Subject: Electric chain opener for heavy roof lights

Hello,

We sell window controls to building fitters, and need an electric chain opener for heavy roof lights, domes and vents that are too high to reach. A contract maker of small electromechanical drives will build 10,000 a year. Tooling pays at that number, but its assembly benches do no shimming and no sorting of parts into matched sets.

The opener must push and pull 400 N over a 600 mm stroke at 23 mm/s, for 10,000 openings, mounted at any angle. The sash's hinges carry its weight. The sash must stay where it stops.

It runs on 230 V AC, 180 W, from a hold-to-run button with open and close. Letting go must stop the sash within 2 mm. Several openers share one button, and a red light shows that the window is shut. Use is indoors and dry, IP20. Metal on the housing must be earthed, and plastics that carry live parts must be V-0. Fit 2 m of cable that withstands a 60 N tug.

Leaving out the cable and the sash fitting, we have room for 750 mm of length, 105 mm of depth and 60 mm of height. One person holds it overhead while fixing it, so please stay under 4.5 kg.

It hangs on our window brackets, which the same maker produces. They need a dovetail groove on the side where the chain leaves: 17.5 mm wide at the mouth, 19.5 mm at the floor, 2.5 mm deep, with the mouth starting 27 mm above the underside. At the sash, our 2 mm bracket takes two M5 screws 35 mm apart.

Seals differ, so the fitter must be able to shift the shut point by at least 6 mm without opening the unit. He must also be able to free the sash with a screwdriver.

We aim to pay 80 euros ex works.

Regards,
Product management, window controls

## Design

**What 400 N asks of the drive**

The chain carries 400 N both ways. Pull is easy. Push is the hard case, because 600 mm of hinged links must not fold. Output power is only 400 N × 0.023 m/s = 9.2 W, so the task is a large reduction in a low case. A stalled motor pushes harder than a running one, so its force is a load case too.

**Fitting 720 mm of chain into the case**

The chain has 36 links of 20 mm. It leaves sideways, after a quarter turn round a sprocket.

| Choice | Taken | Rejected, and why |
|---|---|---|
| Chain store | two runs, 46 mm apart | One run in line with the motor: 644 mm of chain + 282 mm of drive = 926 mm, against 750 allowed |
| Sprocket | 7 teeth | 8 teeth: runs 52 mm apart, so a case 6 mm deeper, and 14% more torque |
| Reduction | worm and two spur stages | Spur gears only: the 100 mm motor would stand upright in 60 mm. One worm stage: a 278-tooth wheel, 278 mm across at module 1 |
| Worm wheel | phosphor bronze | Acetal: the mesh makes about 14 W of heat, which plastic sheds poorly |
| Housing | one extrusion | Bent sheet: the undercut groove would be an extra rail to buy and fix |

The chain lies along the floor and the gears above it. The motor lies lengthwise at the cable end, with the board behind it.

**A chain that pushes**

Each outer plate has a lip folded over the chain's back, 11.5 mm from the rivets. The lips butt on shoulders of the inner plates. The nominal gap is 2 × 0.04 = 0.08 mm, so a joint locks 0.08 / 11.5 rad = 0.4° past straight. The other way it folds freely.

The sash pin bears on a land 5 mm behind the rivets' line. A push therefore gives 400 N × 5 mm = 2 N m that shuts the shoulders.

Shear is not the limit: the 4 mm rivet ends see 400 N / (2 × 12.6 mm²) = 16 MPa. Straightness is. Holes and shoulders are shaved in one stroke to 0.015 mm, rivets are ground and bush bores honed. That is meant to replace the sorting that the maker cannot do.

A steel rail reaches between the plates and keeps the rollers in the sprocket. An acetal liner carries its line on round the magazine.

**From motor to sprocket**

- Ratio: 28 × (42/13) × (40/13) = 278. At 2750 rpm and 140 mm a turn, the chain runs at 23 mm/s.
- Sprocket torque: 400 N × 140 mm / 2π = 8.9 N m.
- Motor torque: with assumed efficiencies of 0.44 in the worm and 0.81 in the rest, 8.9 / (278 × 0.36) = 0.09 N m. The motor gives 0.10, or about 440 N at the chain.
- Worm wheel: 1.1 N m at 14 mm radius puts 79 N on the teeth. Contact stress is estimated at 380 MPa against 425 allowed. At stall it rises to 380 × √(610/400) = 470 MPa, over that limit, so the force must be held to 400 × (425/380)² = 500 N. That leaves no margin for the estimate, so the life test must include stalls.
- Lower 6800 bearing: at most 400 × 25/30.5 + 316 × 10/30.5 = 430 N, if the sprocket's and gear's forces lined up, or 660 N at stall. The bearing ordered must have a static rating above that.
- Brake: the worm's lead angle is 4.8°, so greased it may creep. Ignoring friction, the sash turns the motor back with 8.9 / 278 = 0.032 N m. A spring brake of 0.1 N m holds it.

Three die castings carry all this. Two hardened pins serve as gear axles and as dowels. The upper bearing has 0.4 mm of spare depth and finds its own place, so no shims are needed.

**Ending the stroke, and moving the shut point**

A cam on the last link presses one microswitch at each end, nominally 1.75 mm past its trip point. Roofed tunnels gather the cam at any mounting angle, and their outer walls run on to back it at both switches. The shut switch sits on a slide, clamped by a screw through the rear wall, and moves 8 mm. Beyond the switches, the crosspiece meets the bezel coming in, and the cam meets a rubber buffer going out.

The open switch stops the crosspiece 610 mm off the bezel, so that 600 mm of stroke are left with the shut point at its furthest, 10 mm. An open point at 605 mm would leave 595 mm there. Neither that switch nor the buffer has room to move toward the gear housing, so the end link gives the other 5 mm: its pins are 19.5 mm apart instead of 14.5, and a pressed slot lets it straddle the guide rail when shut. The case, magazine and liner are 2.5 mm longer to match, so that the chain's tail still stops at the shut switch.

**Pieces and processes at 10,000 a year**

| Pieces | Material | Process, and what it asks |
|---|---|---|
| Case | 6063-T6 | extruded, anodised, milled; one constant section |
| Base, gear housing, lid | A380 | die-cast, deep walls drafted 1.3 to 3°; only seats, pin holes, mounting faces and threads are cut |
| Sprocket, three gears | sintered steel | pressed and hardened; steps along one axis |
| Worm; worm wheel | 11SMnPb30; phosphor bronze | turned and case-hardened; turned, broached and hobbed |
| Output shaft | C45 | hexagon bar with turned journals |
| Guide rail; chain plates | C45; stainless 304 | stamped |
| Bushes and rollers; rivets and chain pins | stainless 420; 304 | cold-headed |
| Gear pins | 100Cr6 | headed, hardened, ground |
| End link, crosspiece | sintered stainless | pressed, then drilled |
| Caps and magazine; slide and tray | PC-ABS V0; PBT-GF30 V0 | moulded |
| Liner, cam, bezel | acetal | moulded |
| Cable clamp | PA6-GF30 V0 | moulded |
| Cap blocks; buffer; board | 6063-T6; NBR; FR4 | sawn bar; cut cord; etched and soldered |

The price aim decides the gears. Pressing gives teeth, hexagon and hub in one stroke, where the output gear, if cut, would need turning, hobbing and broaching. Only the worm wheel is hobbed, to match the worm's lead.

Bought parts include the motor with brake and thermal cut-out, bearings, bushes, microswitches, lamp, plugs and screws.

**Mains wiring outside the moving parts**

Five switch leads run between ribs on the gear lid and under hooks on the tray. A bow in them lets the slide move. A relay on the board interlocks the directions and separates openers on one button. Relay, fuses and motor capacitor are named in the wiring plan but not modelled; their ratings and their room on the board must be settled before release. The cable is clamped to the tray, whose shelf is screwed to an aluminium block in the case. The earth core ends on that block, and its screws sit in bare countersinks. A second lead earths the gear lid.

**Built in the open, then sleeved**

1. Pins, rail, shaft and sprocket go into the base, then housing, motor, gears and lid.
2. The chain is threaded round the sprocket. Magazine and tray follow.
3. All leads are plugged in and the unit is tried.
4. The case slides over, and the chain runs out through its window.
5. Bezel, end link, crosspiece and end cap close it.

For service, the sash pin unscrews and the end pin is driven out from below. With the bezel and the case's screws off, the chain draws in and the case slides away. The shut switch must be bridged for the last 7 to 15 mm, which makes this workshop work.

**Check against the brief**

| Target | Verdict |
|---|---|
| 400 N push and pull | To be tested. Drive gives 440 N; fully out, the chain is expected to bow about 20 mm under push |
| 600 mm stroke | Met at every setting of the shut point: 610 - 10 = 600 mm at the furthest, 610 - 2 = 608 mm at the nearest |
| 23 mm/s | Met at 2750 rpm |
| 10,000 openings | To be tested; joint wear is expected to use half its allowance |
| Sash stays put | Met: brake 0.1 N m against 0.032 |
| Stop within 2 mm | To be tested; under 1 mm expected |
| 230 V, 180 W | To be tested; 0.8 A is 184 VA, and true power should be lower |
| Any mounting angle | To be tested |
| Shared button | To be tested; a relay in each opener separates them |
| Shut light | Missed in part: it glows only while the close button is held, since the unit has no supply otherwise. The cable needs a permanently live core that feeds the shut switch, and the board a second relay, worked by the close button, between that switch and the motor. Room for the relay must be checked, and the thicker cable takes a larger clamp and grommet |
| IP20, earth, V-0 | To be tested; materials and bonding are provided |
| 2 m cable, 60 N tug | Length met; tug to be tested |
| 750 × 105 × 60 mm | Met: 672.5 over grommets, 92.9 over bezel and setting screw, 50.5 over cap tongues |
| Under 4.5 kg | Met by estimate, 3.7 kg |
| Bracket groove, M5 at 35 mm | Sizes met: groove 17.5 mm at the mouth, 19.5 at the floor, 2.5 deep, from 27 up; screws 35 apart. The groove's hold on the brackets at 400 N has to be worked out and tested |
| Shut point 6 mm | Met: 8 mm, from outside |
| Sash freed by screwdriver | Met: the sash pin has a slotted head and an M4 tip |
| No shims, no sorting | Shims: met, by 0.4 mm of spare depth at the upper bearing. Sorting: not shown until a first batch of plates holds 0.015 mm and its joints lock at 0.2 to 0.6° |
| 80 euros | Not costed; the extrusion, pressed gears and headed pins serve it. All parts, with the cut-out and second relay, must be priced before tools are ordered |

The main weakness is that nothing limits force. A stall gives about 610 N. The chain should give way at 740 to 930 N, but perhaps at 610 N with the widest gaps, softest strip and worn joints. That could drop a heavy sash, so the drive needs an overload cut-out that stops the motor by 500 N. How it senses the load has to be worked out, and it adds cost. It must be tested at stall, with worn chains too, and the hold-to-run button remains the only guard against trapping, so it must be in sight of every window it works.

The model that follows doesn't yet have the cut-out or the permanent light. Both hold up its release: the first for safety, the second because you asked for it.

design.py (build123d, millimetres) builds the pieces and their assembly, and ends with product, the parts list, where each made piece names the folder of its shop programs. Its other words: bodies: what moves as one, the first standing still; joins: how the copies of a body hold; joints: a tree, each at 0 in the pose drawn; holds_by: the pair that keeps a setting, or hand, or load; stops: copies that meet at the end of a range; couples: gears, screws, belts and cables; followers: pushed along until they touch; cables: drawn only; order: each copy with the way it comes from, and how far; show: about six seconds of the product at work; stands: false if it is held, hung or bolted down; mounted: what a wall, door or bench holds; in_place: wound, tied or threaded where it sits; yearly: how many are made in a year; spec: the ratings, loads, sizes and flows of such a product; drives: what moves each axis; tools: tool points with their payload. Part 1 of 3:

FILE: design.py
"""Chain window actuator: 230 V AC, 400 N push and pull, 600 mm stroke at 23 mm/s."""

import functools
import math

from build123d import *


# ---------------------------------------------------------------- Case, caps and bezel
LENGTH, WIDTH, HEIGHT = 652.5, 80, 50
WALL = 1.8
TOP_R, BOTTOM_R = 4, 2
GROOVE_LOW, GROOVE_HIGH, GROOVE_DEPTH = 27, 44.5, 2.5  # dovetail for the maker's window brackets
GROOVE_UNDERCUT = 1
LEDGE_Z = 22.2  # ribs that keep the inner unit down
NOTCH_LONG, NOTCH_WIDE, NOTCH_R = 13, 66, 1.5
CAP_T, CAP_WALL, TONGUE_PROUD = 4, 2.5, 0.5
NICK_AT, NICK_LONG, NICK_DEEP = 20.5, 8, 1.2  # two nicks in the step of each cap's tongue
GROMMET_Z, CABLE_Z, GROMMET_HOLE, GROMMET_OUT = 34, HEIGHT / 2, 11, 10
CAP_SCREW_Z, CAP_WELL_D = 10, 10
CAP_WELL_DEPTH, CAP_PLAY = 6, 0.3
BLOCK_LONG, BLOCK_HIGH, BLOCK_T, BLOCK_SCREWS, BLOCK_EARTH = 42, 15, 8, 16, 16  # what the caps are screwed to
BLOCK_X, BLOCK_TOP = CAP_WELL_DEPTH + CAP_WALL, WALL + BLOCK_HIGH
FLOOR_SCREWS = [(x, way * BLOCK_SCREWS / 2) for x in (BLOCK_X + BLOCK_T / 2, LENGTH - BLOCK_X - BLOCK_T / 2) for way in (-1, 1)]
LED_Y, LED_Z, LED_HOLE, LED_LONG = 24, 34, 8, 20
CABLE_D, CORE_D, WIRE_D = 7.5, 2.2, 1.5
BEZEL_LONG, BEZEL_HIGH, BEZEL_PROUD, BEZEL_END = 72, 20, 10, 4.5
BEZEL_SCREWS, BEZEL_SEAT = 56, 3.5
LIMITER_D, LIMITER_FLANGE_D, LIMITER_FLANGE_T = 5.5, 6.5, 0.8  # brass sleeves take the screws' clamp force through the bezel
WINDOW_LONG, WINDOW_HIGH, WINDOW_R, WINDOW_PLAY, BEZEL_PASS = 24, 18, 2, 0.4, 4
INSIDE_Y, INSIDE_TOP = WIDTH / 2 - WALL, HEIGHT - WALL
NECK_Y = INSIDE_Y - GROOVE_DEPTH
SINK_M3, PASS_M3 = 6, 3.6  # countersink and hole for an M3 screw in the case
DRAFT = 1  # mouldings
ROOT_R = 0.6  # inside corners of mouldings and castings

# ---------------------------------------------------------------- Chain
PITCH, LINKS, CHAIN_Z = 20, 36, 12
PLATE_T, EYE_R, WAIST_R, BACK = 1.5, 8, 8, 11.5  # BACK: from the rivets to the straight edge
INNER_WIDE, LINK_PLAY = 6, 0.15
# Holes and shoulders are shaved in one stroke, to 0.015. Under push a joint then locks 0.2 to 0.6 degrees past straight, and bears 0.03 of wear
BUTT_GAP = 0.04
LIP_R, LIP_Z = 1.5, 1.6  # the outer plates' lips end this far from the middle
RIVET_HOLE, BUSH_HOLE, BUSH_TIGHT = 4, 7, 0.08
BUSH_BORE, RIVET_D, ROLLER_BORE = 5, 4.94, 7.2  # the plates close a bush's mouths by half the rivet's play; the chain is dipped in hot grease
ROLLER_D, RIVET_HEAD_D, RIVET_HEAD_H = 10, 5.5, 0.95
TAIL_D, TAIL_KNURL_D, TAIL_TOP, TAIL_HEAD_D, TAIL_HEAD_H = BUSH_BORE + 0.02, 4.8, 10.5, 6.5, 2.6
CAM_HUB_D, CAM_HUB_TOP, CAM_FOOT, CAM_FOOT_D, CAM_WALL, CAM_TOP = 9.5, 13, 2.6, 15, 1.8, 19
CAM_DWELL, CAM_FACE = (2, 8), 0.5  # from the tail pin
CAM_RISE = CAM_FACE + CAM_HUB_D / 2  # ramps of 45 degrees, whose toes lie in line with the hub's back
MOST_BEND = 55
INNER_HALF = INNER_WIDE / 2 + PLATE_T
OUTER_Z = INNER_HALF + LINK_PLAY
OUTER_HALF = OUTER_Z + PLATE_T
CHAIN_MID = (BACK - EYE_R) / 2  # the middle of the chain's width, from its rivets
SASH_PIN_AT, SASH_PIN_D, SASH_HEAD_D, SASH_HEAD_H = 19.5, 5, 8, 3.5
SASH_BORE, SASH_THREAD = SASH_PIN_D + 0.1, 4
END_EYE_D = 10.5
THRUST_AT, THRUST_LAND, END_RELIEF_D = 5, 6, 5.8  # the sash pin bears on a land behind the rivets' line, so that a push shuts the shoulders
CROSS_LONG, CROSS_DEEP, CROSS_T, CROSS_BACK = 48, 17, 10, 4.5  # CROSS_BACK: from the pin to the face toward the case
CROSS_FORK, CROSS_BRIDGE, CROSS_SCREWS, CROSS_SCREW_AT = 21, 3.5, 35, 6.1
CROSS_R, CROSS_CHAMFER = 2, 0.6
STROKE, OUT = 600, 180  # OUT: how far the crosspiece stands off the bezel as drawn
SHUT_AT, OVERRUN = 5, 2.5  # from each limit switch to its hard stop
SHUT_LEAST, SHUT_MOST = 2, 10  # the fitter sets the shut point to the window's seal
OPEN_AT = SHUT_MOST + STROKE  # so that every setting of the shut point leaves the whole stroke
TRAVEL = OPEN_AT + OVERRUN

# ---------------------------------------------------------------- Drive; x counts from the sprocket's axis
SPROCKET_X, SPROCKET_TEETH, SPROCKET_TIP_R, SPROCKET_T, SEAT_PLAY = 370.5, 7, 27, 4.4, 0.35
TRACK_R = PITCH / 2 / math.sin(math.pi / SPROCKET_TEETH)  # the sprocket's pitch radius, and half the runs' distance
RAIL_R, RAIL_T = TRACK_R + ROLLER_D / 2 + 0.1, 2  # the face that the rollers run on
TRACK_IN, TRACK_OUT = 14.5, 35  # walls beside the plates
TURN_X = 56  # centre of the magazine's turn
EXIT_X = SPROCKET_X + TRACK_R
BEZEL_X = EXIT_X + CHAIN_MID
PINION_TEETH, SHIFT, BACKLASH = 13, 0.3, 0.16
OUTPUT_MODULE, OUTPUT_TEETH, CLUSTER_MODULE, CLUSTER_TEETH = 1.5, 40, 1, 42
WORM_MODULE, WHEEL_TEETH, WORM_D = 1, 28, 12
WORM_LEAD = math.pi * WORM_MODULE
HELIX = math.degrees(math.atan(WORM_MODULE / WORM_D))  # 4.8 degrees: greased, the worm may creep back, so the motor has a brake
WORM_THREAD, WORM_RELIEF, WORM_HUB, WORM_PIN_D = 19, 5, 8, 2
WORM_LONG = WORM_THREAD + WORM_RELIEF + WORM_HUB
MOTOR_X, MOTOR_Y, MOTOR_Z, MOTOR_D, MOTOR_LONG = 96, 6, 26, 42, 100
MOTOR_SPIGOT, MOTOR_SHAFT, MOTOR_SCREWS, MOTOR_FLANGE, MOTOR_RPM = 16, 6, 50, 3, 2750
CLUSTER_AT = (OUTPUT_MODULE * (OUTPUT_TEETH + PINION_TEETH) / 2, 0)
WHEEL_Y = MOTOR_Y - (WORM_D + WORM_MODULE * WHEEL_TEETH) / 2
WHEEL_AT = (CLUSTER_AT[0] + math.sqrt((CLUSTER_MODULE * (CLUSTER_TEETH + PINION_TEETH) / 2) ** 2 - WHEEL_Y ** 2), WHEEL_Y)
WORM_X = WHEEL_AT[0] - WORM_THREAD / 2
CLUSTER_PIN, WHEEL_PIN, PIN_LONG = 6, 4, 40
PIN_PLAY, PIN_TIGHT = 0.03, 0.02  # the pins are ground under size for their bushes, and the base is reamed tighter still
CLUSTER_BUSH, WHEEL_BUSH, BUSH_LONG = 8, 5.5, 8  # ISO 3547 wrapped bushes, two in each gear
SHAFT_HEX, WHEEL_HEX, HUB_D = 11, 9, 15.8
BEARING_BORE, BEARING_D, BEARING_T, BEARING_RELIEF = 10, 19, 5, 16.5  # 6800 ball bearings
BEARING_SEAT = BEARING_D + 0.01  # H7: only the inner rings, which turn under the load, are tight
RATIO = WHEEL_TEETH * CLUSTER_TEETH * OUTPUT_TEETH / PINION_TEETH ** 2
FEED = SPROCKET_TEETH * PITCH / 360  # mm of chain a degree

# Heights in the gearbox
UNIT_Z, FLOOR_Z, DECK_Z, DECK_TOP, LID_Z, LID_TOP, PAD_TOP = 2.4, 4.6, 19.4, 21.7, 40, 42.3, 43
LOW_BEARING_Z, HIGH_BEARING_Z, PIN_Z = 4, 34.5, 4
GEAR_Z, OUTPUT_T, CLUSTER_T, WHEEL_T, GEAR_TOP, END_PLAY = 22, 9, 5.5, 8, 39.2, 0.5
HUB_PLAY, HIGH_SEAT = 0.3, BEARING_T + 0.4  # the upper bearing finds its own depth, whatever the castings' height
RAIL_Z, RAIL_TOP = CHAIN_Z - RAIL_T / 2, CHAIN_Z + RAIL_T / 2
HEX_Z = LOW_BEARING_Z + BEARING_T
OUTPUT_Z = GEAR_Z + 0.5
# The castings in plan
UNIT_Y, BASE_START, BASE_END, TONGUE_END, TONGUE_Y = 37.7, -44, 88, -62, 11.5
HOUSING_R, ROOM_R, HOUSING_END, ROOM_END, CAST_DRAFT = 34.9, 32.4, 95, 91.3, 1.5
NOSE_SCREW, RAIL_SCREWS, END_SCREWS = (-20.5, -30.5), [(41, -29.5), (30, 29.5)], [(82, -29.5), (78, 29.5)]
POST_SCREWS = [NOSE_SCREW] + END_SCREWS
BOX_SCREWS = POST_SCREWS + RAIL_SCREWS  # from the lid through to the base
SHORT_SCREW = (NOSE_SCREW[0], -NOSE_SCREW[1])  # it ends in the housing, since the chain runs below
TOP_SCREWS = [(-32, 0), (92, 0)]
BEZEL_HOLES = [BEZEL_X - SPROCKET_X + side * BEZEL_SCREWS / 2 for side in (-1, 1)]
MOTOR_HOLES = [MOTOR_Y + side * MOTOR_SCREWS / 2 for side in (-1, 1)]
EARTH_AT, MAGAZINE_SCREW, TRAY_FOOT = (79, -12), (-55, 0), (82, -18)
BUFFER_D, BUFFER_H, BUFFER_SQUEEZE = 6, 6, 1.5
RAMP_LONG, RAMP_WIDE, RAMP_DEEP = 4, 8.5, 0.7  # lead-ins for the rivets' heads
MACHINING, LEAD_IN = 0.4, 0.3  # stock on the castings' milled faces, and the chamfer of their seats

# ---------------------------------------------------------------- Magazine, tray and electrics
MOULD_WALL = 2.2
MAGAZINE_END, LINER_END, ISLAND_END = (SPROCKET_X + BASE_START + gap for gap in (-0.5, -1, 5.5))
LINER_TOP, LINER_SCREWS, TENONS, TENON_LONG, TENON_T = 21.6, [(24, -30), (24, 30)], (110, 210, 305), 12, 1.2
SWITCH_LONG, SWITCH_WIDE, SWITCH_T, SWITCH_HOLES, SWITCH_FOOT = 19.8, 10.2, 6.4, 9.5, 2.9  # subminiature microswitch, DIN 41635 B
SWITCH_Y, SWITCH_Z, SWITCH_BOSS_D = 9.8, 28.5, 5
LEVER_PIVOT, LEVER_TIP, LEVER_ROLLER_D = (-7, 8.9), (14.5, 3.2), 4.8  # it trips with the lever level, the roller's top 14.5 from the holes
LEVER_T, LEVER_RISE, LEVER_SWING = 0.3, 12, 19.7
SWITCH_TERMINALS = (-8, 0.7, 8)  # common, normally open, normally closed
SLIDE_WALL, ROOF_Z, CAM_PLAY, GUIDE_PLAY = 2, 34.5, 0.1, 0.15
SLIDE_MOUTH, SLIDE_START, TUNNEL_END, SLIDE_END, BACKING_END, GUIDE_X = 274.5, 288.5, 302.5, 329.5, 336, 300.5
MOUTH_OUT, MOUTH_IN, MOUTH_UP = 3, 1, 4  # the tunnels' mouths gather a tail that has rolled, however the case is mounted
SETTING_AT, SETTING_PASS, SETTING_BOSS, LEAF_T = (260.5, 38.5), 3.4, (8, 5), 1.4  # x and z of the setting screw in the rear wall
INSERT_D, INSERT_HOLE, INSERT_LONG = 4, 3.92, 4  # brass insert M3
TRAY_START, TRAY_END, CRADLE_X, SHELF_Y = SPROCKET_X + BASE_END + 0.3, 628.7, 557.5, 13.3
HOOKS, HOOK_LONG, HOOK_Z, DUCT_Y, HOOK_TIP = (502.5, 537.5), 8, 12, 26.6, 33  # the leads lie under these hooks, beside the motor
BOARD_X, BOARD_Z, BOARD_LONG, BOARD_WIDE, BOARD_T, BOARD_R = 597.5, 9, 56, 68, 1.6, 2
BOARD_HOLES, VH_HOLE = [(x, y) for x in (-23, 23) for y in (-29, 29)], 1.7
# Pitch, the body's ends beyond the outer pins, its two sides from the pins, and its height with the plug in
VH, MC = (7.92, 1.95, (-4.8, 5.7), 16.5), (5.08, 2.54, (-2.9, 8.2), 19)  # JST VH with every second pin left out, and Phoenix MCV 1,5 with MC 1,5
PLUGS = {"Mains plug": (-4, -5, 0, 3, MC), "Switch plug": (0, 28, 0, 5, VH), "Motor plug": (-22, 4, 90, 3, VH), "Lamp plug": (22, 16, 90, 2, VH)}  # x, y, angle, poles, series
CLAMP_X, CLAMP_SCREWS, CLAMP_Z, CLAMP_BITE = 631.5, 18.5, 24, 0.55  # saddle and bridge each bite into the sheath

UP = (Align.CENTER, Align.CENTER, Align.MIN)
DOWN = (Align.CENTER, Align.CENTER, Align.MAX)


# ================================================================ Sketches and features that several pieces share
def outline(corners):
    """A face through corners (x, y) or (x, y, radius), anticlockwise."""
    with BuildSketch() as sketch:
        Polygon(*[corner[:2] for corner in corners], align=None)
        for x, y, *radius in corners:
            if radius:
                fillet(sketch.vertices().sort_by_distance((x, y, 0))[0], radius[0])
    return sketch.sketch


def patch(x0, x1, y0, y1, radius=0):
    """A rectangle by its edges."""
    (x0, x1), (y0, y1), round_off = sorted((x0, x1)), sorted((y0, y1)), (radius,) if radius else ()
    return outline([(x0, y0, *round_off), (x1, y0, *round_off), (x1, y1, *round_off), (x0, y1, *round_off)])


def discs(places, d):
    with BuildSketch() as sketch:
        with Locations(*places):
            Circle(d / 2)
    return sketch.sketch


def slot(x0, x1, y, d):
    """A slot along x, between the centres of its ends."""
    with BuildSketch() as sketch:
        with Locations(((x0 + x1) / 2, y)):
            SlotCenterToCenter(abs(x1 - x0), d)
    return sketch.sketch


def raised(sketch, z0, z1, taper=0):
    """The sketch drawn from z0 to z1, up or down, narrowing by the taper."""
    start = Plane(origin=(0, 0, z0), z_dir=(0, 0, z1 - z0))
    prisms = []
    for face in sketch.faces():
        with BuildPart() as feature:
            extrude(Pos(0, 0, z0) * face, abs(z1 - z0), dir=start.z_dir)
            if taper:
                draft([side for side in feature.faces() if abs(side.normal_at().Z) < 0.5], start, taper)
        prisms.append(feature.part.solid())
    return Part(prisms)


def hollow(sketch, rim, floor, taper):
    """What a die's core takes out, with its floor's edges rounded."""
    with BuildPart() as core:
        add(raised(sketch, rim, floor, taper))
        fillet(core.edges().filter_by_position(Axis.Z, floor - 0.01, floor + 0.01), ROOT_R)
    return core.part


def roots(part, z):
    """The edges round the bosses that stand on the largest level face at z."""
    level = part.faces().filter_by(Plane.XY).filter_by_position(Axis.Z, z - 0.01, z + 0.01).sort_by(SortBy.AREA)[-1]
    return [edge for loop in level.inner_wires() for edge in loop.edges()]


def turned(profile):
    """A round solid about z from its half section (r, z) or (r, z, radius)."""
    with BuildPart() as solid:
        revolve(Plane.XZ * outline(profile), Axis.Z)
    return solid.part


def hexagon(across_flats):
    with BuildSketch() as sketch:
        RegularPolygon(across_flats / 2, 6, major_radius=False)
    return sketch.sketch


def track(radius, end):
    """All that lies within radius of the magazine's centre line, from its turn to x = end."""
    with BuildSketch() as sketch:
        with BuildLine():
            Polyline((TURN_X, -radius), (end, -radius), (end, radius), (TURN_X, radius))
            ThreePointArc((TURN_X, radius), (TURN_X - radius, 0), (TURN_X, -radius))
        make_face()
    return sketch.sketch


def polar(radius, degrees):
    return Vector(radius, 0).rotate(Axis.Z, degrees)


def gear(module, teeth, shift=0, backlash=BACKLASH / 2, root_dip=0.12):
    """Involute teeth of 20 degrees, each flank in two arcs, the first tooth on +x."""
    pitch_r, pressure = module * teeth / 2, math.radians(20)
    base_r, tip_r, root_r = pitch_r * math.cos(pressure), pitch_r + module * (1 + shift), pitch_r - module * (1.25 - shift)
    involute = lambda angle: math.tan(angle) - angle
    half = (module * (math.pi / 2 + 2 * shift * math.tan(pressure)) - backlash) / (2 * pitch_r) + involute(pressure)
    half_at = lambda r: math.degrees(half - involute(math.acos(min(base_r / r, 1))))
    foot_r = root_r + root_dip * module
    radii = [foot_r + (tip_r - foot_r) * k / 4 for k in range(5)]
    with BuildSketch() as sketch:
        with BuildLine():
            for k in range(teeth):
                at, step = 360 * k / teeth, 360 / teeth
                rising, falling = ([polar(r, at + side * half_at(r)) for r in radii] for side in (-1, 1))
                for flank in (rising, falling):
                    ThreePointArc(*flank[:3])
                    ThreePointArc(*flank[2:])
                Line(rising[-1], falling[-1])
                ThreePointArc(falling[0], polar(root_r, at + step / 2), polar(foot_r, at + step - half_at(foot_r)))
        make_face()
    return sketch.sketch


# ================================================================ The chain's way through the case
TIP_SHUT = WIDTH / 2 + BEZEL_PROUD - (SASH_PIN_AT - CROSS_BACK)  # the tip rivet, with the crosspiece on the bezel


def on_track(s):
    """The point s along the rivets' line: from the sprocket's exit round it, along the rear run, and back along the front."""
    bend, run = TRACK_R * math.pi / 2, SPROCKET_X - TURN_X
    if s <= 0:
        return Vector(EXIT_X, s)
    if s <= bend:
        return Vector(SPROCKET_X, 0) + polar(TRACK_R, 90 * s / bend)
    if s <= bend + run:
        return Vector(SPROCKET_X + bend - s, TRACK_R)
    if s <= 3 * bend + run:
        return Vector(TURN_X, 0) + polar(TRACK_R, 90 * (s - run) / bend)
    return Vector(TURN_X + s - 3 * bend - run, -TRACK_R)


def rivet_places(out):
    """Every joint of the chain, tip first, with the chain out by so much."""
    s = -TIP_SHUT - out
    places = [on_track(s)]
    for _ in range(LINKS):
        s += PITCH
        for _ in range(8):
            s += PITCH - (on_track(s) - places[-1]).length
        places.append(on_track(s))
    return places


RIVETS = rivet_places(OUT)
HEADINGS = [(math.degrees(math.atan2((b - a).Y, (b - a).X)) - 45) % 360 + 45 for a, b in zip(RIVETS, RIVETS[1:])]
BENDS = [b - a for a, b in zip([90] + HEADINGS, HEADINGS)]
TAIL_SHUT, TAIL_OPEN, TAIL_STOP = (rivet_places(out)[-1].X for out in (SHUT_AT, OPEN_AT, TRAVEL))
BUFFER_AT = (TAIL_STOP - SPROCKET_X + (CAM_HUB_D + BUFFER_D) / 2, TRACK_R)
STOP_X = BUFFER_AT[0] - BUFFER_D / 2 + BUFFER_SQUEEZE  # the housing's face that takes the stalled motor's force
# 1.75; the cam's play and draft take 0.3 of it at the shut switch and 0.45 at the open one, and the trip point scatters by 0.8
OVERTRAVEL = SWITCH_Y + LEVER_PIVOT[1] + LEVER_TIP[1] + LEVER_ROLLER_D / 2 - (TRACK_R - CAM_FACE)
TRIP_AHEAD = LEVER_ROLLER_D / 2 * (math.sqrt(2) - 1) + OVERTRAVEL  # the roller from the cam's dwell, as the switch trips
SWITCHES = [(dwell + TRIP_AHEAD - LEVER_PIVOT[0] - LEVER_TIP[0], side) for dwell, side in ((TAIL_OPEN - CAM_DWELL[0], 1), (TAIL_SHUT + CAM_DWELL[1], -1))]  # open, shut
OPEN_SCREWS, SHUT_SCREWS = ([(x + way * SWITCH_HOLES / 2, side * SWITCH_Y) for way in (-1, 1)] for x, side in SWITCHES)
SETTING_RANGE = [SHUT_AT - SHUT_MOST, SHUT_AT - SHUT_LEAST]  # of the switch slide, along x


# ================================================================ Case, caps and bezel
def groove_corners(radius=0.4):
    """The dovetail in the chain side, as (y, z, radius), from the top down."""
    face, floor = -WIDTH / 2, -WIDTH / 2 + GROOVE_DEPTH
    return [(face, GROOVE_HIGH, radius), (floor, GROOVE_HIGH + GROOVE_UNDERCUT, radius), (floor, GROOVE_LOW - GROOVE_UNDERCUT, radius), (face, GROOVE_LOW, radius)]


CASE_CORNERS = [(-WIDTH / 2, 0, BOTTOM_R), (WIDTH / 2, 0, BOTTOM_R), (WIDTH / 2, HEIGHT, TOP_R), (-WIDTH / 2, HEIGHT, TOP_R)]
CASE_ROOM = [(-INSIDE_Y, WALL, 0.4), (INSIDE_Y, WALL, 0.4), (INSIDE_Y, LEDGE_Z, 0.4), (NECK_Y, LEDGE_Z, 0.6), (NECK_Y, LEDGE_Z + WALL, 0.6),
             (INSIDE_Y, LEDGE_Z + WALL, 0.4), (INSIDE_Y, INSIDE_TOP, 2), (-NECK_Y, INSIDE_TOP, 2), (-NECK_Y, LEDGE_Z, 0.6), (-INSIDE_Y, LEDGE_Z, 0.4)]


def case_section():
    with BuildSketch() as section:
        add(outline(CASE_CORNERS + groove_corners()))
        add(outline(CASE_ROOM), mode=Mode.SUBTRACT)
    return section.sketch


def make_case():
    with BuildPart() as case:
        extrude(Plane.YZ.offset(CAP_T) * case_section(), LENGTH - 2 * CAP_T, dir=(1, 0, 0))
        for x in (CAP_T, LENGTH - CAP_T):  # notches for the caps' tongues
            add(raised(patch(x - NOTCH_LONG, x + NOTCH_LONG, -NOTCH_WIDE / 2, NOTCH_WIDE / 2, NOTCH_R), INSIDE_TOP - 1, HEIGHT), mode=Mode.SUBTRACT)
        with Locations(*[(SPROCKET_X + x, y, HEIGHT) for x, y in TOP_SCREWS]):
            CounterSinkHole(PASS_M3 / 2, SINK_M3 / 2, 2 * WALL, 90)
        with Locations(*[Location((x, y, 0), (180, 0, 0)) for x, y in FLOOR_SCREWS]):
            CounterSinkHole(PASS_M3 / 2, SINK_M3 / 2, 2 * WALL, 90)
        with BuildSketch(Plane.XZ.offset(WIDTH / 2)):  # the chain's window and the bezel's screws
            with Locations((BEZEL_X, CHAIN_Z)):
                RectangleRounded(WINDOW_LONG, WINDOW_HIGH, WINDOW_R)
                with GridLocations(BEZEL_SCREWS, 0, 2, 1):
                    Circle(BEZEL_PASS / 2)
        extrude(amount=-WALL - 0.3, mode=Mode.SUBTRACT)
        with BuildSketch(Plane.XZ.offset(-WIDTH / 2)):  # the setting screw's slot in the rear wall
            add(slot(*(SETTING_AT[0] + way for way in SETTING_RANGE), SETTING_AT[1], SETTING_PASS))
        extrude(amount=WALL + 0.3, mode=Mode.SUBTRACT)
    return case.part


SPIGOT_Y, SPIGOT_WALL, SPIGOT_END = NECK_Y - CAP_PLAY, 1.7, CAP_T + NOTCH_LONG - CAP_PLAY
TONGUE_HALF = NOTCH_WIDE / 2 - CAP_PLAY


def cap_nicks():
    return [raised(patch(way * (NICK_AT - NICK_LONG / 2), way * (NICK_AT + NICK_LONG / 2), HEIGHT, HEIGHT + 2), CAP_T, CAP_T + NICK_DEEP, 3) for way in (-1, 1)]


def cap(side, grommet_z):
    """An end cap, its outer face on z = 0; side is -1 where its x runs against the case's y."""
    with BuildPart() as part:
        add(raised(outline(CASE_CORNERS), 0, CAP_T))
        fillet(part.edges().group_by(Axis.Z)[0], 1.2)
        groove = [(side * y, z) for y, z, _ in [(-WIDTH, GROOVE_HIGH, 0), *groove_corners(), (-WIDTH, GROOVE_LOW, 0)]]
        add(raised(outline(groove[::-side]), 0, CAP_T, DRAFT), mode=Mode.SUBTRACT)
        with BuildSketch(mode=Mode.PRIVATE) as spigot:  # open below, where the block lies
            add(patch(-SPIGOT_Y, SPIGOT_Y, WALL + CAP_PLAY, INSIDE_TOP - CAP_PLAY, 2))
            add(patch(-TONGUE_HALF, TONGUE_HALF, HEIGHT / 2, HEIGHT + TONGUE_PROUD, 0.5))
        add(raised(spigot.sketch, CAP_T, SPIGOT_END, DRAFT / 2))
        add(cap_nicks(), mode=Mode.SUBTRACT)
        add(hollow(patch(SPIGOT_WALL - SPIGOT_Y, SPIGOT_Y - SPIGOT_WALL, WALL + SPIGOT_WALL + CAP_PLAY, INSIDE_TOP + 0.2, 5), SPIGOT_END, CAP_WALL, DRAFT / 2), mode=Mode.SUBTRACT)
        add(raised(patch(-BLOCK_LONG / 2 - 1, BLOCK_LONG / 2 + 1, 0, CAP_SCREW_Z), SPIGOT_END, CAP_T, DRAFT), mode=Mode.SUBTRACT)
        for way in (-1, 1):  # the tongue's corners clear those of the notch
            corner = Plane.XZ.offset(-HEIGHT - 1) * outline([(way * x, z) for x, z in ((NOTCH_WIDE / 2 - 1.4, SPIGOT_END), (NOTCH_WIDE / 2, SPIGOT_END - 1.4), (NOTCH_WIDE / 2, SPIGOT_END))][::way])
            extrude(corner, WALL + 1 + CAP_PLAY, dir=(0, -1, 0), mode=Mode.SUBTRACT)
        add(raised(discs([(0, CAP_SCREW_Z)], CAP_WELL_D + 4.6), CAP_WALL, BLOCK_X, DRAFT))
        add(raised(discs([(0, CAP_SCREW_Z)], CAP_WELL_D), 0, CAP_WELL_DEPTH, DRAFT), mode=Mode.SUBTRACT)
        add(raised(discs([(0, CAP_SCREW_Z)], 4.5), 0, BLOCK_X), mode=Mode.SUBTRACT)
        add(raised(discs([(0, grommet_z)], GROMMET_HOLE), 0, CAP_WALL), mode=Mode.SUBTRACT)
    return part.part


def make_end_cap():
    return cap(1, GROMMET_Z)


def make_cable_cap():
    with BuildPart() as part:
        add(cap(-1, CABLE_Z))
        add(raised(discs([(-LED_Y, LED_Z)], LED_HOLE), 0, CAP_WALL), mode=Mode.SUBTRACT)  # the lamp snaps in from outside
    return part.part


def make_cap_block():
    """Flat bar on the case's floor, placed like the cap. At the cable end it carries the tray and both earth screws too."""
    with BuildPart() as block:
        add(raised(patch(-BLOCK_LONG / 2, BLOCK_LONG / 2, WALL, BLOCK_TOP), BLOCK_X, BLOCK_X + BLOCK_T))
        with Locations(*[(way * BLOCK_EARTH, CAP_SCREW_Z) for way in (-1, 0, 1)]):
            Hole(2)
        with Locations(*[Plane.XZ * Pos(way * BLOCK_SCREWS / 2, BLOCK_X + BLOCK_T / 2) for way in (-1, 1)]):
            Hole(1.5)
    return block.part


SLOT_PLAY, SLOT_LEAD_IN = 0.4, 0.4  # at the crown, where the draft leaves the slot widest


def chain_slot(play):
    """The chain's section with its play, about the middle of its width."""
    with BuildSketch() as section:
        RectangleRounded(EYE_R + BACK + 2 * play, 2 * (OUTER_HALF + play), play + 0.1)
        with Locations((-CHAIN_MID, 0)):
            RectangleRounded(RIVET_HEAD_D + 2 * play + 0.2, 2 * (OUTER_HALF + RIVET_HEAD_H + play), play + 0.1)
    return section.sketch


BEZEL_FLAT = 26  # the crosspiece stops on this width of the crown


def make_bezel():
    """Its back on z = 0, the crown toward +z."""
    half, flat = BEZEL_LONG / 2, BEZEL_FLAT / 2
    with BuildPart() as bezel:
        with BuildSketch(mode=Mode.PRIVATE) as foot:
            Rectangle(BEZEL_LONG + 1, BEZEL_HIGH)
            Circle(half, mode=Mode.INTERSECT)
            fillet(foot.vertices(), 4)
        add(raised(foot.sketch, 0, BEZEL_PROUD + 1, 3))
        with BuildSketch(Plane.XZ):
            with BuildLine():
                Line((-flat, BEZEL_PROUD), (flat, BEZEL_PROUD))
                for way in (-1, 1):
                    TangentArc((way * flat, BEZEL_PROUD), (way * (half + 1), BEZEL_END), tangent=(way, 0))
                Polyline((-half - 1, BEZEL_END), (-half - 1, 0), (half + 1, 0), (half + 1, BEZEL_END))
            make_face()
        extrude(amount=BEZEL_HIGH, both=True, mode=Mode.INTERSECT)
        fillet([edge for edge in bezel.edges() if edge.bounding_box().min.Z > 1 and edge.bounding_box().size.Y < BEZEL_HIGH - 3], 1.5)
        with BuildSketch():  # spigot
            RectangleRounded(WINDOW_LONG - 2 * WINDOW_PLAY, WINDOW_HIGH - 2 * WINDOW_PLAY, WINDOW_R)
        extrude(amount=0.2 - WALL)
        add(raised(chain_slot(SLOT_PLAY), BEZEL_PROUD, -WALL, DRAFT / 2), mode=Mode.SUBTRACT)
        for mouth, way in ((BEZEL_PROUD, -1), (0.2 - WALL, 1)):
            add(raised(chain_slot(SLOT_PLAY + SLOT_LEAD_IN), mouth, mouth + way * 1.2, 30), mode=Mode.SUBTRACT)
        for way in (-1, 1):
            screw = [(way * BEZEL_SCREWS / 2, 0)]
            add(raised(discs(screw, 7.4), BEZEL_PROUD, BEZEL_SEAT - LIMITER_FLANGE_T, 2), mode=Mode.SUBTRACT)
            add(raised(discs(screw, LIMITER_D - 0.08), 0, BEZEL_SEAT), mode=Mode.SUBTRACT)
            add(raised(patch(way * 12.6, way * 22, -7.5, 7.5, 1.5), 0, 7, DRAFT), mode=Mode.SUBTRACT)  # cored out
            for edge in (-1, 1):
                add(raised(patch(way * 23.3, way * 32.3, edge * 4.8, edge * 7.5, 1), 0, 4.2, DRAFT), mode=Mode.SUBTRACT)
    return bezel.part


def grommet(bore):
    """A snap-in sleeve for a panel hole of 11 in a wall of 2.5; the panel's outer face is z = 0."""
    hole, inside = GROMMET_HOLE / 2, [(bore / 2, GROMMET_OUT), (bore / 2, -CAP_WALL - 2)] if bore else [(0, GROMMET_OUT), (0, GROMMET_OUT - 2), (3.5, GROMMET_OUT - 2), (3.5, -CAP_WALL - 2)]
    return turned([(hole - 0.5, -CAP_WALL - 2), (hole + 0.7, -CAP_WALL), (hole, -CAP_WALL), (hole, 0), (7.5, 0), (7.5, 2, 0.8), (6.3, 2), (6, 6, 0.5), (5.2, 6), (5, GROMMET_OUT, 1), *inside])


def make_blind_grommet():
    return grommet(0)


def make_cable_grommet():
    return grommet(CABLE_D)


# ================================================================ Chain
def plate_outline(back, gap=BUTT_GAP):
    """Two eyes and a waist, with a shoulder that reaches from rivet to rivet and out to y = -back."""
    with BuildSketch() as sketch:
        with Locations((0, 0), (PITCH, 0)):
            Circle(EYE_R)
        add(patch(gap, PITCH - gap, -back, 0))
        rise = math.sqrt((EYE_R + WAIST_R) ** 2 - (PITCH / 2) ** 2)
        Polygon((0, 0), (PITCH, 0), (PITCH / 2, rise), align=None)
        with Locations((PITCH / 2, rise)):
            Circle(WAIST_R, mode=Mode.SUBTRACT)
    return sketch.sketch


def make_inner_plate():
    with BuildPart() as plate:
        extrude(plate_outline(BACK), PLATE_T)
        with Locations((0, 0), (PITCH, 0)):
            Hole(BUSH_HOLE / 2)
    return plate.part


LIP_DEEP = OUTER_Z - LIP_Z
LIP_START = BACK - PLATE_T - LIP_R


def make_outer_plate():
    """Its lip folds down over the chain's back, and butts on the shoulders of the inner plates on both sides."""
    with BuildPart() as plate:
        extrude(plate_outline(LIP_START), PLATE_T)
        with BuildSketch(Plane.YZ.offset(BUTT_GAP)):
            with Locations((-LIP_START, -LIP_R)):
                Circle(LIP_R + PLATE_T)
                Circle(LIP_R, mode=Mode.SUBTRACT)
                Rectangle(BACK, BACK, align=(Align.MAX, Align.MIN), mode=Mode.INTERSECT)
            add(patch(-BACK, PLATE_T - BACK, -LIP_DEEP, -LIP_R))
        extrude(amount=PITCH - 2 * BUTT_GAP)
        with Locations((0, 0), (PITCH, 0)):
            Hole(RIVET_HOLE / 2)
    return plate.part


SLEEVE_EDGE = 0.25


def sleeve(outside, bore, long):
    """A tube about the origin, its outer edges broken."""
    r, z, edge = outside / 2, long / 2, SLEEVE_EDGE
    return turned([(bore / 2, -z), (r - edge, -z), (r, edge - z), (r, z - edge), (r - edge, z), (bore / 2, z)])


def make_bush():
    return sleeve(BUSH_HOLE + BUSH_TIGHT, BUSH_BORE, 2 * INNER_HALF)


ROLLER_LONG = INNER_WIDE - 0.2


def make_roller():
    return sleeve(ROLLER_D, ROLLER_BORE, ROLLER_LONG)


RIVET_TOP = OUTER_HALF + RIVET_HEAD_H


def make_rivet():
    """As set. Its shoulders keep the outer plates apart, and take the force that spins a head on each end."""
    half = [(RIVET_D / 2, OUTER_Z), (RIVET_HOLE / 2, OUTER_Z), (RIVET_HOLE / 2, OUTER_HALF), (RIVET_HEAD_D / 2, OUTER_HALF), (RIVET_HEAD_D / 2, RIVET_TOP, 0.6), (0, RIVET_TOP)]
    return turned([(r, -z, *radius) for r, z, *radius in half[::-1]] + half)


END_PIN_D = RIVET_HOLE + 0.025


def end_pin_profile(shank):
    r, head = shank / 2, RIVET_HEAD_D / 2
    return [(0, -RIVET_TOP), (r - 0.4, -RIVET_TOP), (r, 0.7 - RIVET_TOP), (r, OUTER_HALF), (head, OUTER_HALF), (head, RIVET_TOP - 0.4), (head - 0.4, RIVET_TOP), (0, RIVET_TOP)]


def make_end_pin():
    """Pressed through the first plates and the end link. A punch drives it out from below, and frees the inner unit for service."""
    return turned(end_pin_profile(END_PIN_D))


def tail_profile(shank):
    foot, head, tip = -INNER_HALF - TAIL_HEAD_H, TAIL_HEAD_D / 2, TAIL_KNURL_D / 2
    return [(0, foot), (head - 0.4, foot), (head, foot + 0.4), (head, -INNER_HALF), (shank / 2, -INNER_HALF), (shank / 2, INNER_HALF - 0.4), (tip, INNER_HALF),
            (tip, TAIL_TOP - 0.6), (tip - 0.35, TAIL_TOP), (0, TAIL_TOP)]


def make_tail_pin():
    """Pressed up through the last bush; its knurled tip carries the cam."""
    return turned(tail_profile(TAIL_D))


CAM_KEY_X, CAM_KEY_Y = (0.2, 3.2), (0.5 - BACK, -EYE_R - 0.4)


def make_stroke_cam():
    """About the tail pin. Its fin presses a switch's roller at each end of the stroke while its back runs on the switch slide, and its nose meets the buffer."""
    (start, end), low, inside, slant = CAM_DWELL, CAM_FACE - CAM_RISE, CAM_FACE - CAM_WALL, CAM_WALL * math.sqrt(2)
    face, deck = [(end + CAM_RISE, low, 0.5), (end, CAM_FACE, 1), (start, CAM_FACE, 1), (start - CAM_RISE, low, 0.5)], INNER_HALF + CAM_FOOT
    with BuildPart() as cam:
        add(raised(outline([(CAM_KEY_X[0], CAM_KEY_Y[1]), (CAM_KEY_X[0], CAM_KEY_Y[0]), (CAM_KEY_X[1], CAM_KEY_Y[0]), *face]) + discs([(0, 0)], CAM_FOOT_D), INNER_HALF, deck))
        add(raised(outline([(start - CAM_RISE + slant, low), (start + slant - CAM_WALL, inside), (end - slant + CAM_WALL, inside), (end + CAM_RISE - slant, low), *face]), deck, CAM_TOP, DRAFT / 2))
        add(raised(discs([(0, 0)], CAM_HUB_D) + patch(-CAM_HUB_D / 2, 0, -3.5, 3.5, 1), INNER_HALF, CAM_HUB_TOP, DRAFT / 2))
        add(raised(patch(*CAM_KEY_X, *CAM_KEY_Y), INNER_HALF, INNER_HALF - 1.2))  # it lies behind the plate's shoulder, and clocks the cam
        add(raised(discs([(0, 0)], TAIL_KNURL_D - 0.08), INNER_HALF, TAIL_TOP + 0.5), mode=Mode.SUBTRACT)
    return cam.part


LAND_FROM, LAND_TO = (EYE_R + THRUST_AT + way * THRUST_LAND / 2 for way in (-1, 1))  # along the sash pin's hole
DRILL_POINT = 0.6  # the depth of a drill's cone, for each mm of its radius


def end_link_side(start):
    """Seen along the sash pin, which is the origin: from x = start to the round eye."""
    with BuildSketch() as sketch:
        Circle(END_EYE_D / 2)
        add(patch(0, start, -OUTER_Z, OUTER_Z))
        fillet([v for v in sketch.vertices() if 0 < v.X < END_EYE_D / 2 and abs(v.Y) > 1], 2)
    return sketch.sketch


def end_link_blank():
    with BuildPart() as blank:
        extrude(end_link_side(SASH_PIN_AT + EYE_R), 2 * EYE_R)
        extrude(end_link_side(SASH_PIN_AT - BUTT_GAP), EYE_R + BACK)  # the shoulder that the first lips butt on
        # The slot straddles the guide rail when shut
        add(raised(patch(SASH_PIN_AT - 1.5, SASH_PIN_AT + EYE_R + 1, -LIP_Z, LIP_Z), EYE_R + RAIL_R - TRACK_R - 0.5, EYE_R + BACK + 1), mode=Mode.SUBTRACT)
        Hole(SASH_BORE / 2)
    return blank.part


def drilled(d, mouth, floor):
    """A drilled hole along z, with its point beyond the floor."""
    way = 1 if floor > mouth else -1
    return turned([(0, mouth), (d / 2, mouth), (d / 2, floor), (0, floor + way * DRILL_POINT * d / 2)][::way])


def make_end_link():
    """The sash pin's hole lies along z, from the scalloped side at z = 0 to the back."""
    with BuildPart() as link:
        add(end_link_blank())
        add([drilled(END_RELIEF_D, 0, LAND_FROM), drilled(END_RELIEF_D, EYE_R + BACK, LAND_TO)], mode=Mode.SUBTRACT)
        with Locations(Plane.XZ * Pos(SASH_PIN_AT, EYE_R)):
            Hole(RIVET_HOLE / 2)
    return link.part


CROSS_FRONT, CROSS_END = CROSS_DEEP - CROSS_BACK, CROSS_LONG / 2
CROSS_CORNERS = [(-CROSS_END, -CROSS_FRONT, CROSS_R), (CROSS_END, -CROSS_FRONT, CROSS_R), (CROSS_END, CROSS_BACK, CROSS_R), (CROSS_FORK / 2, CROSS_BACK, 1.2),
                 (CROSS_FORK / 2, CROSS_BRIDGE - CROSS_FRONT, 1), (-CROSS_FORK / 2, CROSS_BRIDGE - CROSS_FRONT, 1), (-CROSS_FORK / 2, CROSS_BACK, 1.2), (-CROSS_END, CROSS_BACK, CROSS_R)]
CROSS_HOLES = [(way * CROSS_SCREWS / 2, -CROSS_SCREW_AT) for way in (-1, 1)]
CROSS_SINK = 9.6
PUNCH_LAND = 0.15  # each chamfer ends in a flat
SASH_FLOOR, SASH_RELIEF_D, SASH_RELIEF_END = -14, 4.2, -16  # the pin seats in the left cheek, ahead of its thread, and leaves the fork unsqueezed


def crosspiece_blank():
    with BuildPart() as blank:
        extrude(outline(CROSS_CORNERS), CROSS_T / 2 - CROSS_CHAMFER, both=True)
        for way in (-1, 1):
            add(raised(offset(outline(CROSS_CORNERS), -PUNCH_LAND, mode=Mode.PRIVATE), way * (CROSS_T / 2 - CROSS_CHAMFER), way * CROSS_T / 2, 40))
    return blank.part


def make_crosspiece():
    """About the middle of the sash pin. Its two M5 screws are parked in it: the fitter takes them out, and with them draws the sash bracket
    (2 thick, with dimples that nest in the countersinks, sold apart) down onto its top. Until then their tips stand 2 out below."""
    with BuildPart() as block:
        add(crosspiece_blank())
        for d, floor in ((SASH_BORE, SASH_FLOOR), (SASH_RELIEF_D, SASH_RELIEF_END), (SASH_THREAD, -CROSS_END)):
            add(Plane.YZ * drilled(d, CROSS_END, floor), mode=Mode.SUBTRACT)
        with Locations(*[(x, y, CROSS_T / 2) for x, y in CROSS_HOLES]):
            CounterSinkHole(2.5, CROSS_SINK / 2, CROSS_T, 90)
    return block.part


SASH_NECK, SASH_TOP = CROSS_END + 0.3, CROSS_END + SASH_HEAD_H
SASH_SLOT_WIDE, SASH_SLOT_DEEP = 1.2, 1.6


def sash_profile(tip_d):
    seat = lambda d: (d / 2, SASH_FLOOR - DRILL_POINT * (SASH_BORE - d) / 2)
    return [(0, -CROSS_END), (tip_d / 2 - 0.4, -CROSS_END), (tip_d / 2, 0.5 - CROSS_END), seat(tip_d), seat(SASH_PIN_D), (SASH_PIN_D / 2, SASH_NECK),
            (SASH_HEAD_D / 2, SASH_NECK), (SASH_HEAD_D / 2, SASH_TOP - 0.6), (SASH_HEAD_D / 2 - 0.6, SASH_TOP), (0, SASH_TOP)]


def make_sash_pin():
    """A screwdriver takes it out, which frees the sash; its M4 tip has a locking patch."""
    with BuildPart() as pin:
        add(turned(sash_profile(SASH_THREAD)))
        with Locations((0, 0, SASH_TOP)):
            Box(SASH_HEAD_D, SASH_SLOT_WIDE, SASH_SLOT_DEEP, align=DOWN, mode=Mode.SUBTRACT)
    return pin.part


# ================================================================ Gearbox castings, about the sprocket's axis
BOSS_D, BEZEL_BOSS_END, BEZEL_BOSS_TOP = 9, -29.5, 16.5
PINS = [(CLUSTER_AT, CLUSTER_PIN), (WHEEL_AT, WHEEL_PIN)]


def rib(a, b, thick):
    with BuildSketch() as sketch:
        with Locations(((a[0] + b[0]) / 2, (a[1] + b[1]) / 2)):
            Rectangle(math.dist(a, b), thick, rotation=math.degrees(math.atan2(b[1] - a[1], b[0] - a[0])))
    return sketch.sketch


def ramp(x, y, z, turn, way):
    """A lead-in that runs inward from an edge, along turn; way is 1 in a ceiling and -1 in a floor."""
    with BuildPart() as wedge:
        extrude(Plane.XZ * outline([(0, 0), (RAMP_LONG, 0), (0, way * RAMP_DEEP)][::way]), RAMP_WIDE / 2, both=True)
    return Location((x, y, z), (0, 0, turn)) * wedge.part


@functools.cache
def base_casting():
    side, exit_in, exit_out = TRACK_OUT + 0.4, TRACK_IN - 0.4, TRACK_OUT + 0.9  # at the rim
    with BuildPart() as base:
        add(raised(patch(BASE_START, BASE_END, -UNIT_Y, UNIT_Y, 1), UNIT_Z, DECK_Z, 1.3))
        channel = [(BASE_START - 5, -side), (exit_in - 2, -side, 1.5), (exit_in - 2, -25.5, 0.8), (exit_in, -25.5, 0.8), (exit_in, -WIDTH), (exit_out, -WIDTH), (exit_out, -side, 0.8),
                   (BASE_END + 5, -side), (BASE_END + 5, side), (BASE_START - 5, side)]
        add(hollow(outline(channel), DECK_Z, FLOOR_Z, CAST_DRAFT), mode=Mode.SUBTRACT)
        add(raised(patch(TONGUE_END, BASE_START + 4, -TONGUE_Y, TONGUE_Y, 3), UNIT_Z, FLOOR_Z))
        # The bearing's boss, with two ribs that strip the chain off the sprocket
        add(raised(outline([(-TRACK_IN, -TRACK_IN, TRACK_IN - 3), (TRACK_IN - 0.2, -TRACK_IN, 6), (TRACK_IN - 0.2, TRACK_IN, TRACK_IN - 0.5),
                            (-30, TRACK_IN, 1), (-30, TRACK_IN - 2.5, 1), (-TRACK_IN, TRACK_IN - 2.5, 1)]), FLOOR_Z, HEX_Z, 3))
        add(raised(discs([CLUSTER_AT], BOSS_D + 0.4), FLOOR_Z, RAIL_Z, 2))
        add(raised(discs([WHEEL_AT], BOSS_D), FLOOR_Z, DECK_Z, CAST_DRAFT))
        fillet(roots(base.part, FLOOR_Z), ROOT_R)
        # The rail's seats and the posts under the housing, tied to the walls by ribs
        add(raised(discs(RAIL_SCREWS, BOSS_D + 0.4), FLOOR_Z, RAIL_Z, 2))
        add(raised(discs(END_SCREWS, BOSS_D), FLOOR_Z, DECK_Z, CAST_DRAFT))
        add(raised(discs([NOSE_SCREW], BOSS_D) + patch(NOSE_SCREW[0] - 3, NOSE_SCREW[0] + 3, -36.5, NOSE_SCREW[1]), FLOOR_Z, DECK_Z, CAST_DRAFT))
        add(raised(patch(TRACK_IN - 2.8, TRACK_IN - 0.4, -27, -5), FLOOR_Z, HEX_Z, 3))
        for a, b in ((RAIL_SCREWS[0], CLUSTER_AT), (CLUSTER_AT, RAIL_SCREWS[1]), *((at, (at[0], math.copysign(36.3, at[1]))) for at in RAIL_SCREWS)):
            add(raised(rib(a, b, 2.4), FLOOR_Z, RAIL_Z - 0.5, 3))
        for x, y in END_SCREWS:
            add(raised(rib((x, y), (x, math.copysign(36.3, y)), 2.6), FLOOR_Z, DECK_Z - 2, CAST_DRAFT))
        for x in BEZEL_HOLES:
            add(raised(patch(x - 3.4, x + 3.4, -INSIDE_Y - MACHINING - 0.3, BEZEL_BOSS_END, 1), UNIT_Z, BEZEL_BOSS_TOP, CAST_DRAFT))
        add(raised(discs([(0, 0)], BEARING_D - 2 * MACHINING), HEX_Z, LOW_BEARING_Z + MACHINING / 2, 3), mode=Mode.SUBTRACT)
        add(raised(discs([(0, 0)], BEARING_RELIEF), UNIT_Z, HEX_Z), mode=Mode.SUBTRACT)
        add(ramp(TRACK_R, -UNIT_Y, FLOOR_Z, 90, -1), mode=Mode.SUBTRACT)
        # Cored holes
        add(raised(discs(POST_SCREWS, 5), UNIT_Z, RAIL_Z, 2), mode=Mode.SUBTRACT)
        add(raised(discs(POST_SCREWS, 3), DECK_Z, RAIL_Z + 2, 2), mode=Mode.SUBTRACT)
        add(raised(discs(RAIL_SCREWS, 3), RAIL_Z, FLOOR_Z, 2), mode=Mode.SUBTRACT)
        add(raised(discs([CLUSTER_AT], CLUSTER_PIN - 0.8), RAIL_Z, FLOOR_Z, 2), mode=Mode.SUBTRACT)
        add(raised(discs([WHEEL_AT], WHEEL_PIN - 0.6), DECK_Z, RAIL_Z, 2), mode=Mode.SUBTRACT)
        with Locations(*[Plane(origin=(*at, UNIT_Z), z_dir=(0, 0, -1)) for at in (MAGAZINE_SCREW, TRAY_FOOT)]):
            CounterSinkHole(1.7, SINK_M3 / 2, FLOOR_Z - UNIT_Z, 90)
    return base.part


def make_chain_base():
    with BuildPart() as base:
        add(base_casting())
        add(raised(patch(BASE_START, BASE_END, -WIDTH / 2, -INSIDE_Y), 0, DECK_Z), mode=Mode.SUBTRACT)  # the bezel's pads
        add(raised(discs([(0, 0)], BEARING_SEAT), LOW_BEARING_Z, DECK_Z), mode=Mode.SUBTRACT)
        with Locations((0, 0, HEX_Z - LEAD_IN)):
            Cone(BEARING_SEAT / 2, BEARING_SEAT / 2 + LEAD_IN, LEAD_IN, align=UP, mode=Mode.SUBTRACT)
        for at, d in PINS:
            add(raised(discs([at], d - PIN_PLAY - PIN_TIGHT), 0, DECK_Z), mode=Mode.SUBTRACT)
        add(raised(discs(BOX_SCREWS, 4), 0, DECK_Z), mode=Mode.SUBTRACT)
        with BuildSketch(Plane.XZ.offset(INSIDE_Y)):
            with Locations(*[(x, CHAIN_Z) for x in BEZEL_HOLES]):
                Circle(1.5)
        extrude(amount=-(INSIDE_Y + BEZEL_BOSS_END + 1), mode=Mode.SUBTRACT)
    return base.part


def housing_outline():
    with BuildSketch() as sketch:
        Circle(HOUSING_R)
        add(outline([(0, -HOUSING_R), (HOUSING_END, -HOUSING_R, 2.5), (HOUSING_END, HOUSING_R, 2.5), (0, HOUSING_R)]))
        add(discs([NOSE_SCREW, SHORT_SCREW], BOSS_D + 0.6))
        fillet([v for v in sketch.vertices() if v.X < -5 and abs(math.hypot(v.X, v.Y) - HOUSING_R) < 0.01 and abs(v.Y) > 1], 1)
    return sketch.sketch


MOTOR_BOSS_X, TROUGH_START, TROUGH_HALF, TROUGH_Z = 88, 53, 9.3, 17.4
MOTOR_PAD, SPIGOT_DEEP = (MOTOR_HOLES[0] - 4.5, MOTOR_HOLES[1] + 3.7), 7
DECK_START, SHORT_THREAD_Z = -25.6, 31.5

def gear_room():
    """The housing's hollow at its rim, round the screws' bosses."""
    with BuildSketch() as sketch:
        Circle(ROOM_R)
        add(patch(0, ROOM_END, -ROOM_R, ROOM_R))
        add(discs(RAIL_SCREWS + END_SCREWS, BOSS_D), mode=Mode.SUBTRACT)
        fillet([v for v in sketch.vertices() if v.X > 1 and abs(abs(v.Y) - ROOM_R) < 0.01], 1.6)
    return sketch.sketch


def deck_ramps():
    return [ramp(STOP_X, TRACK_R, DECK_Z, 0, 1), ramp(TRACK_R, -UNIT_Y, DECK_Z, 90, 1)]


@functools.cache
def housing_casting():
    with BuildPart() as housing:
        with BuildSketch(Plane.XY.offset(DECK_Z)):  # the deck over the chain
            add(outline([(DECK_START, 0), (DECK_START, -UNIT_Y, 2), (HOUSING_END, -UNIT_Y, 2), (HOUSING_END, UNIT_Y, 2), (STOP_X, UNIT_Y, 2), (STOP_X, 0)]))
            Circle(HOUSING_R + 0.3)
        extrude(amount=DECK_TOP - DECK_Z)
        add(deck_ramps(), mode=Mode.SUBTRACT)
        add(raised(housing_outline(), DECK_TOP, LID_Z, CAST_DRAFT))
        # The buffer's seat closes round more than half of it
        add(raised(patch(STOP_X, SHORT_SCREW[0] - 2, TRACK_R - 7, TRACK_R + 5.5, 1), DECK_TOP, DECK_TOP + BUFFER_H - 1, CAST_DRAFT))
        add(raised(discs([BUFFER_AT], BUFFER_D - 0.25), DECK_TOP + BUFFER_H - 1, DECK_TOP, 2), mode=Mode.SUBTRACT)
        add(hollow(gear_room(), LID_Z, DECK_TOP, 2), mode=Mode.SUBTRACT)
        # The motor's wall: a pad outside, two bosses inside, and a trough for the worm
        add(raised(patch(ROOM_END + 1, MOTOR_X + MACHINING + 0.4, *MOTOR_PAD, 1), DECK_Z, MOTOR_Z + 12, CAST_DRAFT))
        for y in MOTOR_HOLES:
            add(raised(patch(MOTOR_BOSS_X, ROOM_END + 1.5, y - 4, min(y + 4, MOTOR_PAD[1] - 0.3), 1.5), DECK_TOP, MOTOR_Z + 4.5, 2))
        add(raised(patch(TROUGH_START - 2.3, MOTOR_X + MACHINING + 0.4, MOTOR_Y - TROUGH_HALF - 2.3, MOTOR_Y + TROUGH_HALF + 2.3, 2), DECK_Z, TROUGH_Z - 2.3, 3))
        add(hollow(patch(TROUGH_START, ROOM_END - 1.5, MOTOR_Y - TROUGH_HALF, MOTOR_Y + TROUGH_HALF, 1.5), DECK_TOP, TROUGH_Z, 3), mode=Mode.SUBTRACT)
        # Feet on the rail, and thrust faces for the gears
        add(raised(discs(RAIL_SCREWS + [CLUSTER_AT], BOSS_D + 0.4), DECK_Z, RAIL_TOP, 2))
        add(raised(discs([CLUSTER_AT, WHEEL_AT], BOSS_D + 0.4), DECK_TOP, GEAR_Z))
        # Cored holes
        add(raised(discs(BOX_SCREWS, 5.7), LID_Z, DECK_Z, 1.7), mode=Mode.SUBTRACT)
        add(raised(discs(RAIL_SCREWS, 4.9), RAIL_TOP, DECK_Z, 2), mode=Mode.SUBTRACT)
        add(raised(discs([CLUSTER_AT], CLUSTER_PIN - 0.7), RAIL_TOP, DECK_Z, 2), mode=Mode.SUBTRACT)
        add(raised(discs([(0, 0)], HUB_D + 1.2), DECK_Z, DECK_TOP), mode=Mode.SUBTRACT)
        add(raised(discs([SHORT_SCREW], 5.4), DECK_Z, SHORT_THREAD_Z, 2), mode=Mode.SUBTRACT)
        add(raised(discs([SHORT_SCREW], 3), LID_Z, SHORT_THREAD_Z + 2, 2), mode=Mode.SUBTRACT)
    return housing.part


def make_gear_housing():
    with BuildPart() as housing:
        add(housing_casting())
        add(raised(patch(MOTOR_X, MOTOR_X + 3, MOTOR_PAD[0] - 0.3, WIDTH / 2), 0, LID_Z), mode=Mode.SUBTRACT)  # the motor's face
        for at, d in PINS:
            add(raised(discs([at], d), 0, LID_Z), mode=Mode.SUBTRACT)
        add(raised(discs([SHORT_SCREW], 4), DECK_Z, LID_Z), mode=Mode.SUBTRACT)
        with Locations(Plane.YZ.offset(MOTOR_X)):
            with Locations((MOTOR_Y, MOTOR_Z)):
                Hole(MOTOR_SPIGOT / 2, SPIGOT_DEEP)
            with Locations(*[(y, MOTOR_Z) for y in MOTOR_HOLES]):
                Hole(2, MOTOR_X - MOTOR_BOSS_X + 0.5)
    return housing.part


PIN_BOSS_TOP, EARTH_Z, WIRE_WAY = 45, 36, (14.5, 23.8)


@functools.cache
def lid_casting():
    with BuildPart() as lid:
        with BuildSketch(mode=Mode.PRIVATE) as plate:
            add(housing_outline())
            add(discs(TOP_SCREWS, 7.6))
            Rectangle(LENGTH, 2 * HOUSING_R, mode=Mode.INTERSECT)
        add(raised(plate.sketch, LID_Z, LID_TOP))
        add(raised(discs([CLUSTER_AT, WHEEL_AT], BOSS_D + 1), LID_TOP, PIN_BOSS_TOP, 3))
        for y in WIRE_WAY:  # the five switch leads are wedged between these ribs
            add(raised(patch(-15, 18, y - 0.9, y + 0.9, 0.6), LID_TOP, INSIDE_TOP - 1, 3))
            add(raised(patch(42, 68, y - 0.9, y + 0.9, 0.6), LID_TOP, INSIDE_TOP - 1, 3))
        add(raised(discs([EARTH_AT], BOSS_D - 1), LID_Z, EARTH_Z, 3))
        add(raised(discs([(0, 0)], BEARING_D + 6), LID_Z, HIGH_BEARING_Z, 2))
        fillet(roots(lid.part, LID_TOP) + roots(lid.part, LID_Z), ROOT_R)
        add(raised(discs(BOX_SCREWS + [SHORT_SCREW, EARTH_AT], BOSS_D - 0.6), LID_TOP, PAD_TOP))
        add(raised(discs(TOP_SCREWS, 7), LID_TOP, INSIDE_TOP, 2))
        add(raised(discs([CLUSTER_AT, WHEEL_AT], BOSS_D), LID_Z, GEAR_TOP + END_PLAY))
        add(raised(discs([(0, 0)], BEARING_D - 2 * MACHINING), HIGH_BEARING_Z, HIGH_BEARING_Z + HIGH_SEAT - MACHINING / 2, 3), mode=Mode.SUBTRACT)
        add(raised(discs([(0, 0)], BEARING_RELIEF), LID_Z - 1, LID_Z + 0.3), mode=Mode.SUBTRACT)
        add(raised(discs(BOX_SCREWS + [SHORT_SCREW], 4.5), LID_Z, PAD_TOP), mode=Mode.SUBTRACT)
        for at, d in PINS:
            add(raised(discs([at], d - 0.8), PIN_BOSS_TOP, LID_Z + 1, 3), mode=Mode.SUBTRACT)
    return lid.part


def make_gear_lid():
    with BuildPart() as lid:
        add(lid_casting())
        add(raised(discs([(0, 0)], BEARING_SEAT), 0, HIGH_BEARING_Z + HIGH_SEAT), mode=Mode.SUBTRACT)
        with Locations((0, 0, HIGH_BEARING_Z)):
            Cone(BEARING_SEAT / 2 + LEAD_IN, BEARING_SEAT / 2, LEAD_IN, align=UP, mode=Mode.SUBTRACT)
        for at, d in PINS:
            add(raised(discs([at], d), 0, HEIGHT), mode=Mode.SUBTRACT)
        add(raised(discs(TOP_SCREWS, 3), 0, HEIGHT), mode=Mode.SUBTRACT)
        add(raised(discs([EARTH_AT], 4), 0, HEIGHT), mode=Mode.SUBTRACT)
    return lid.part
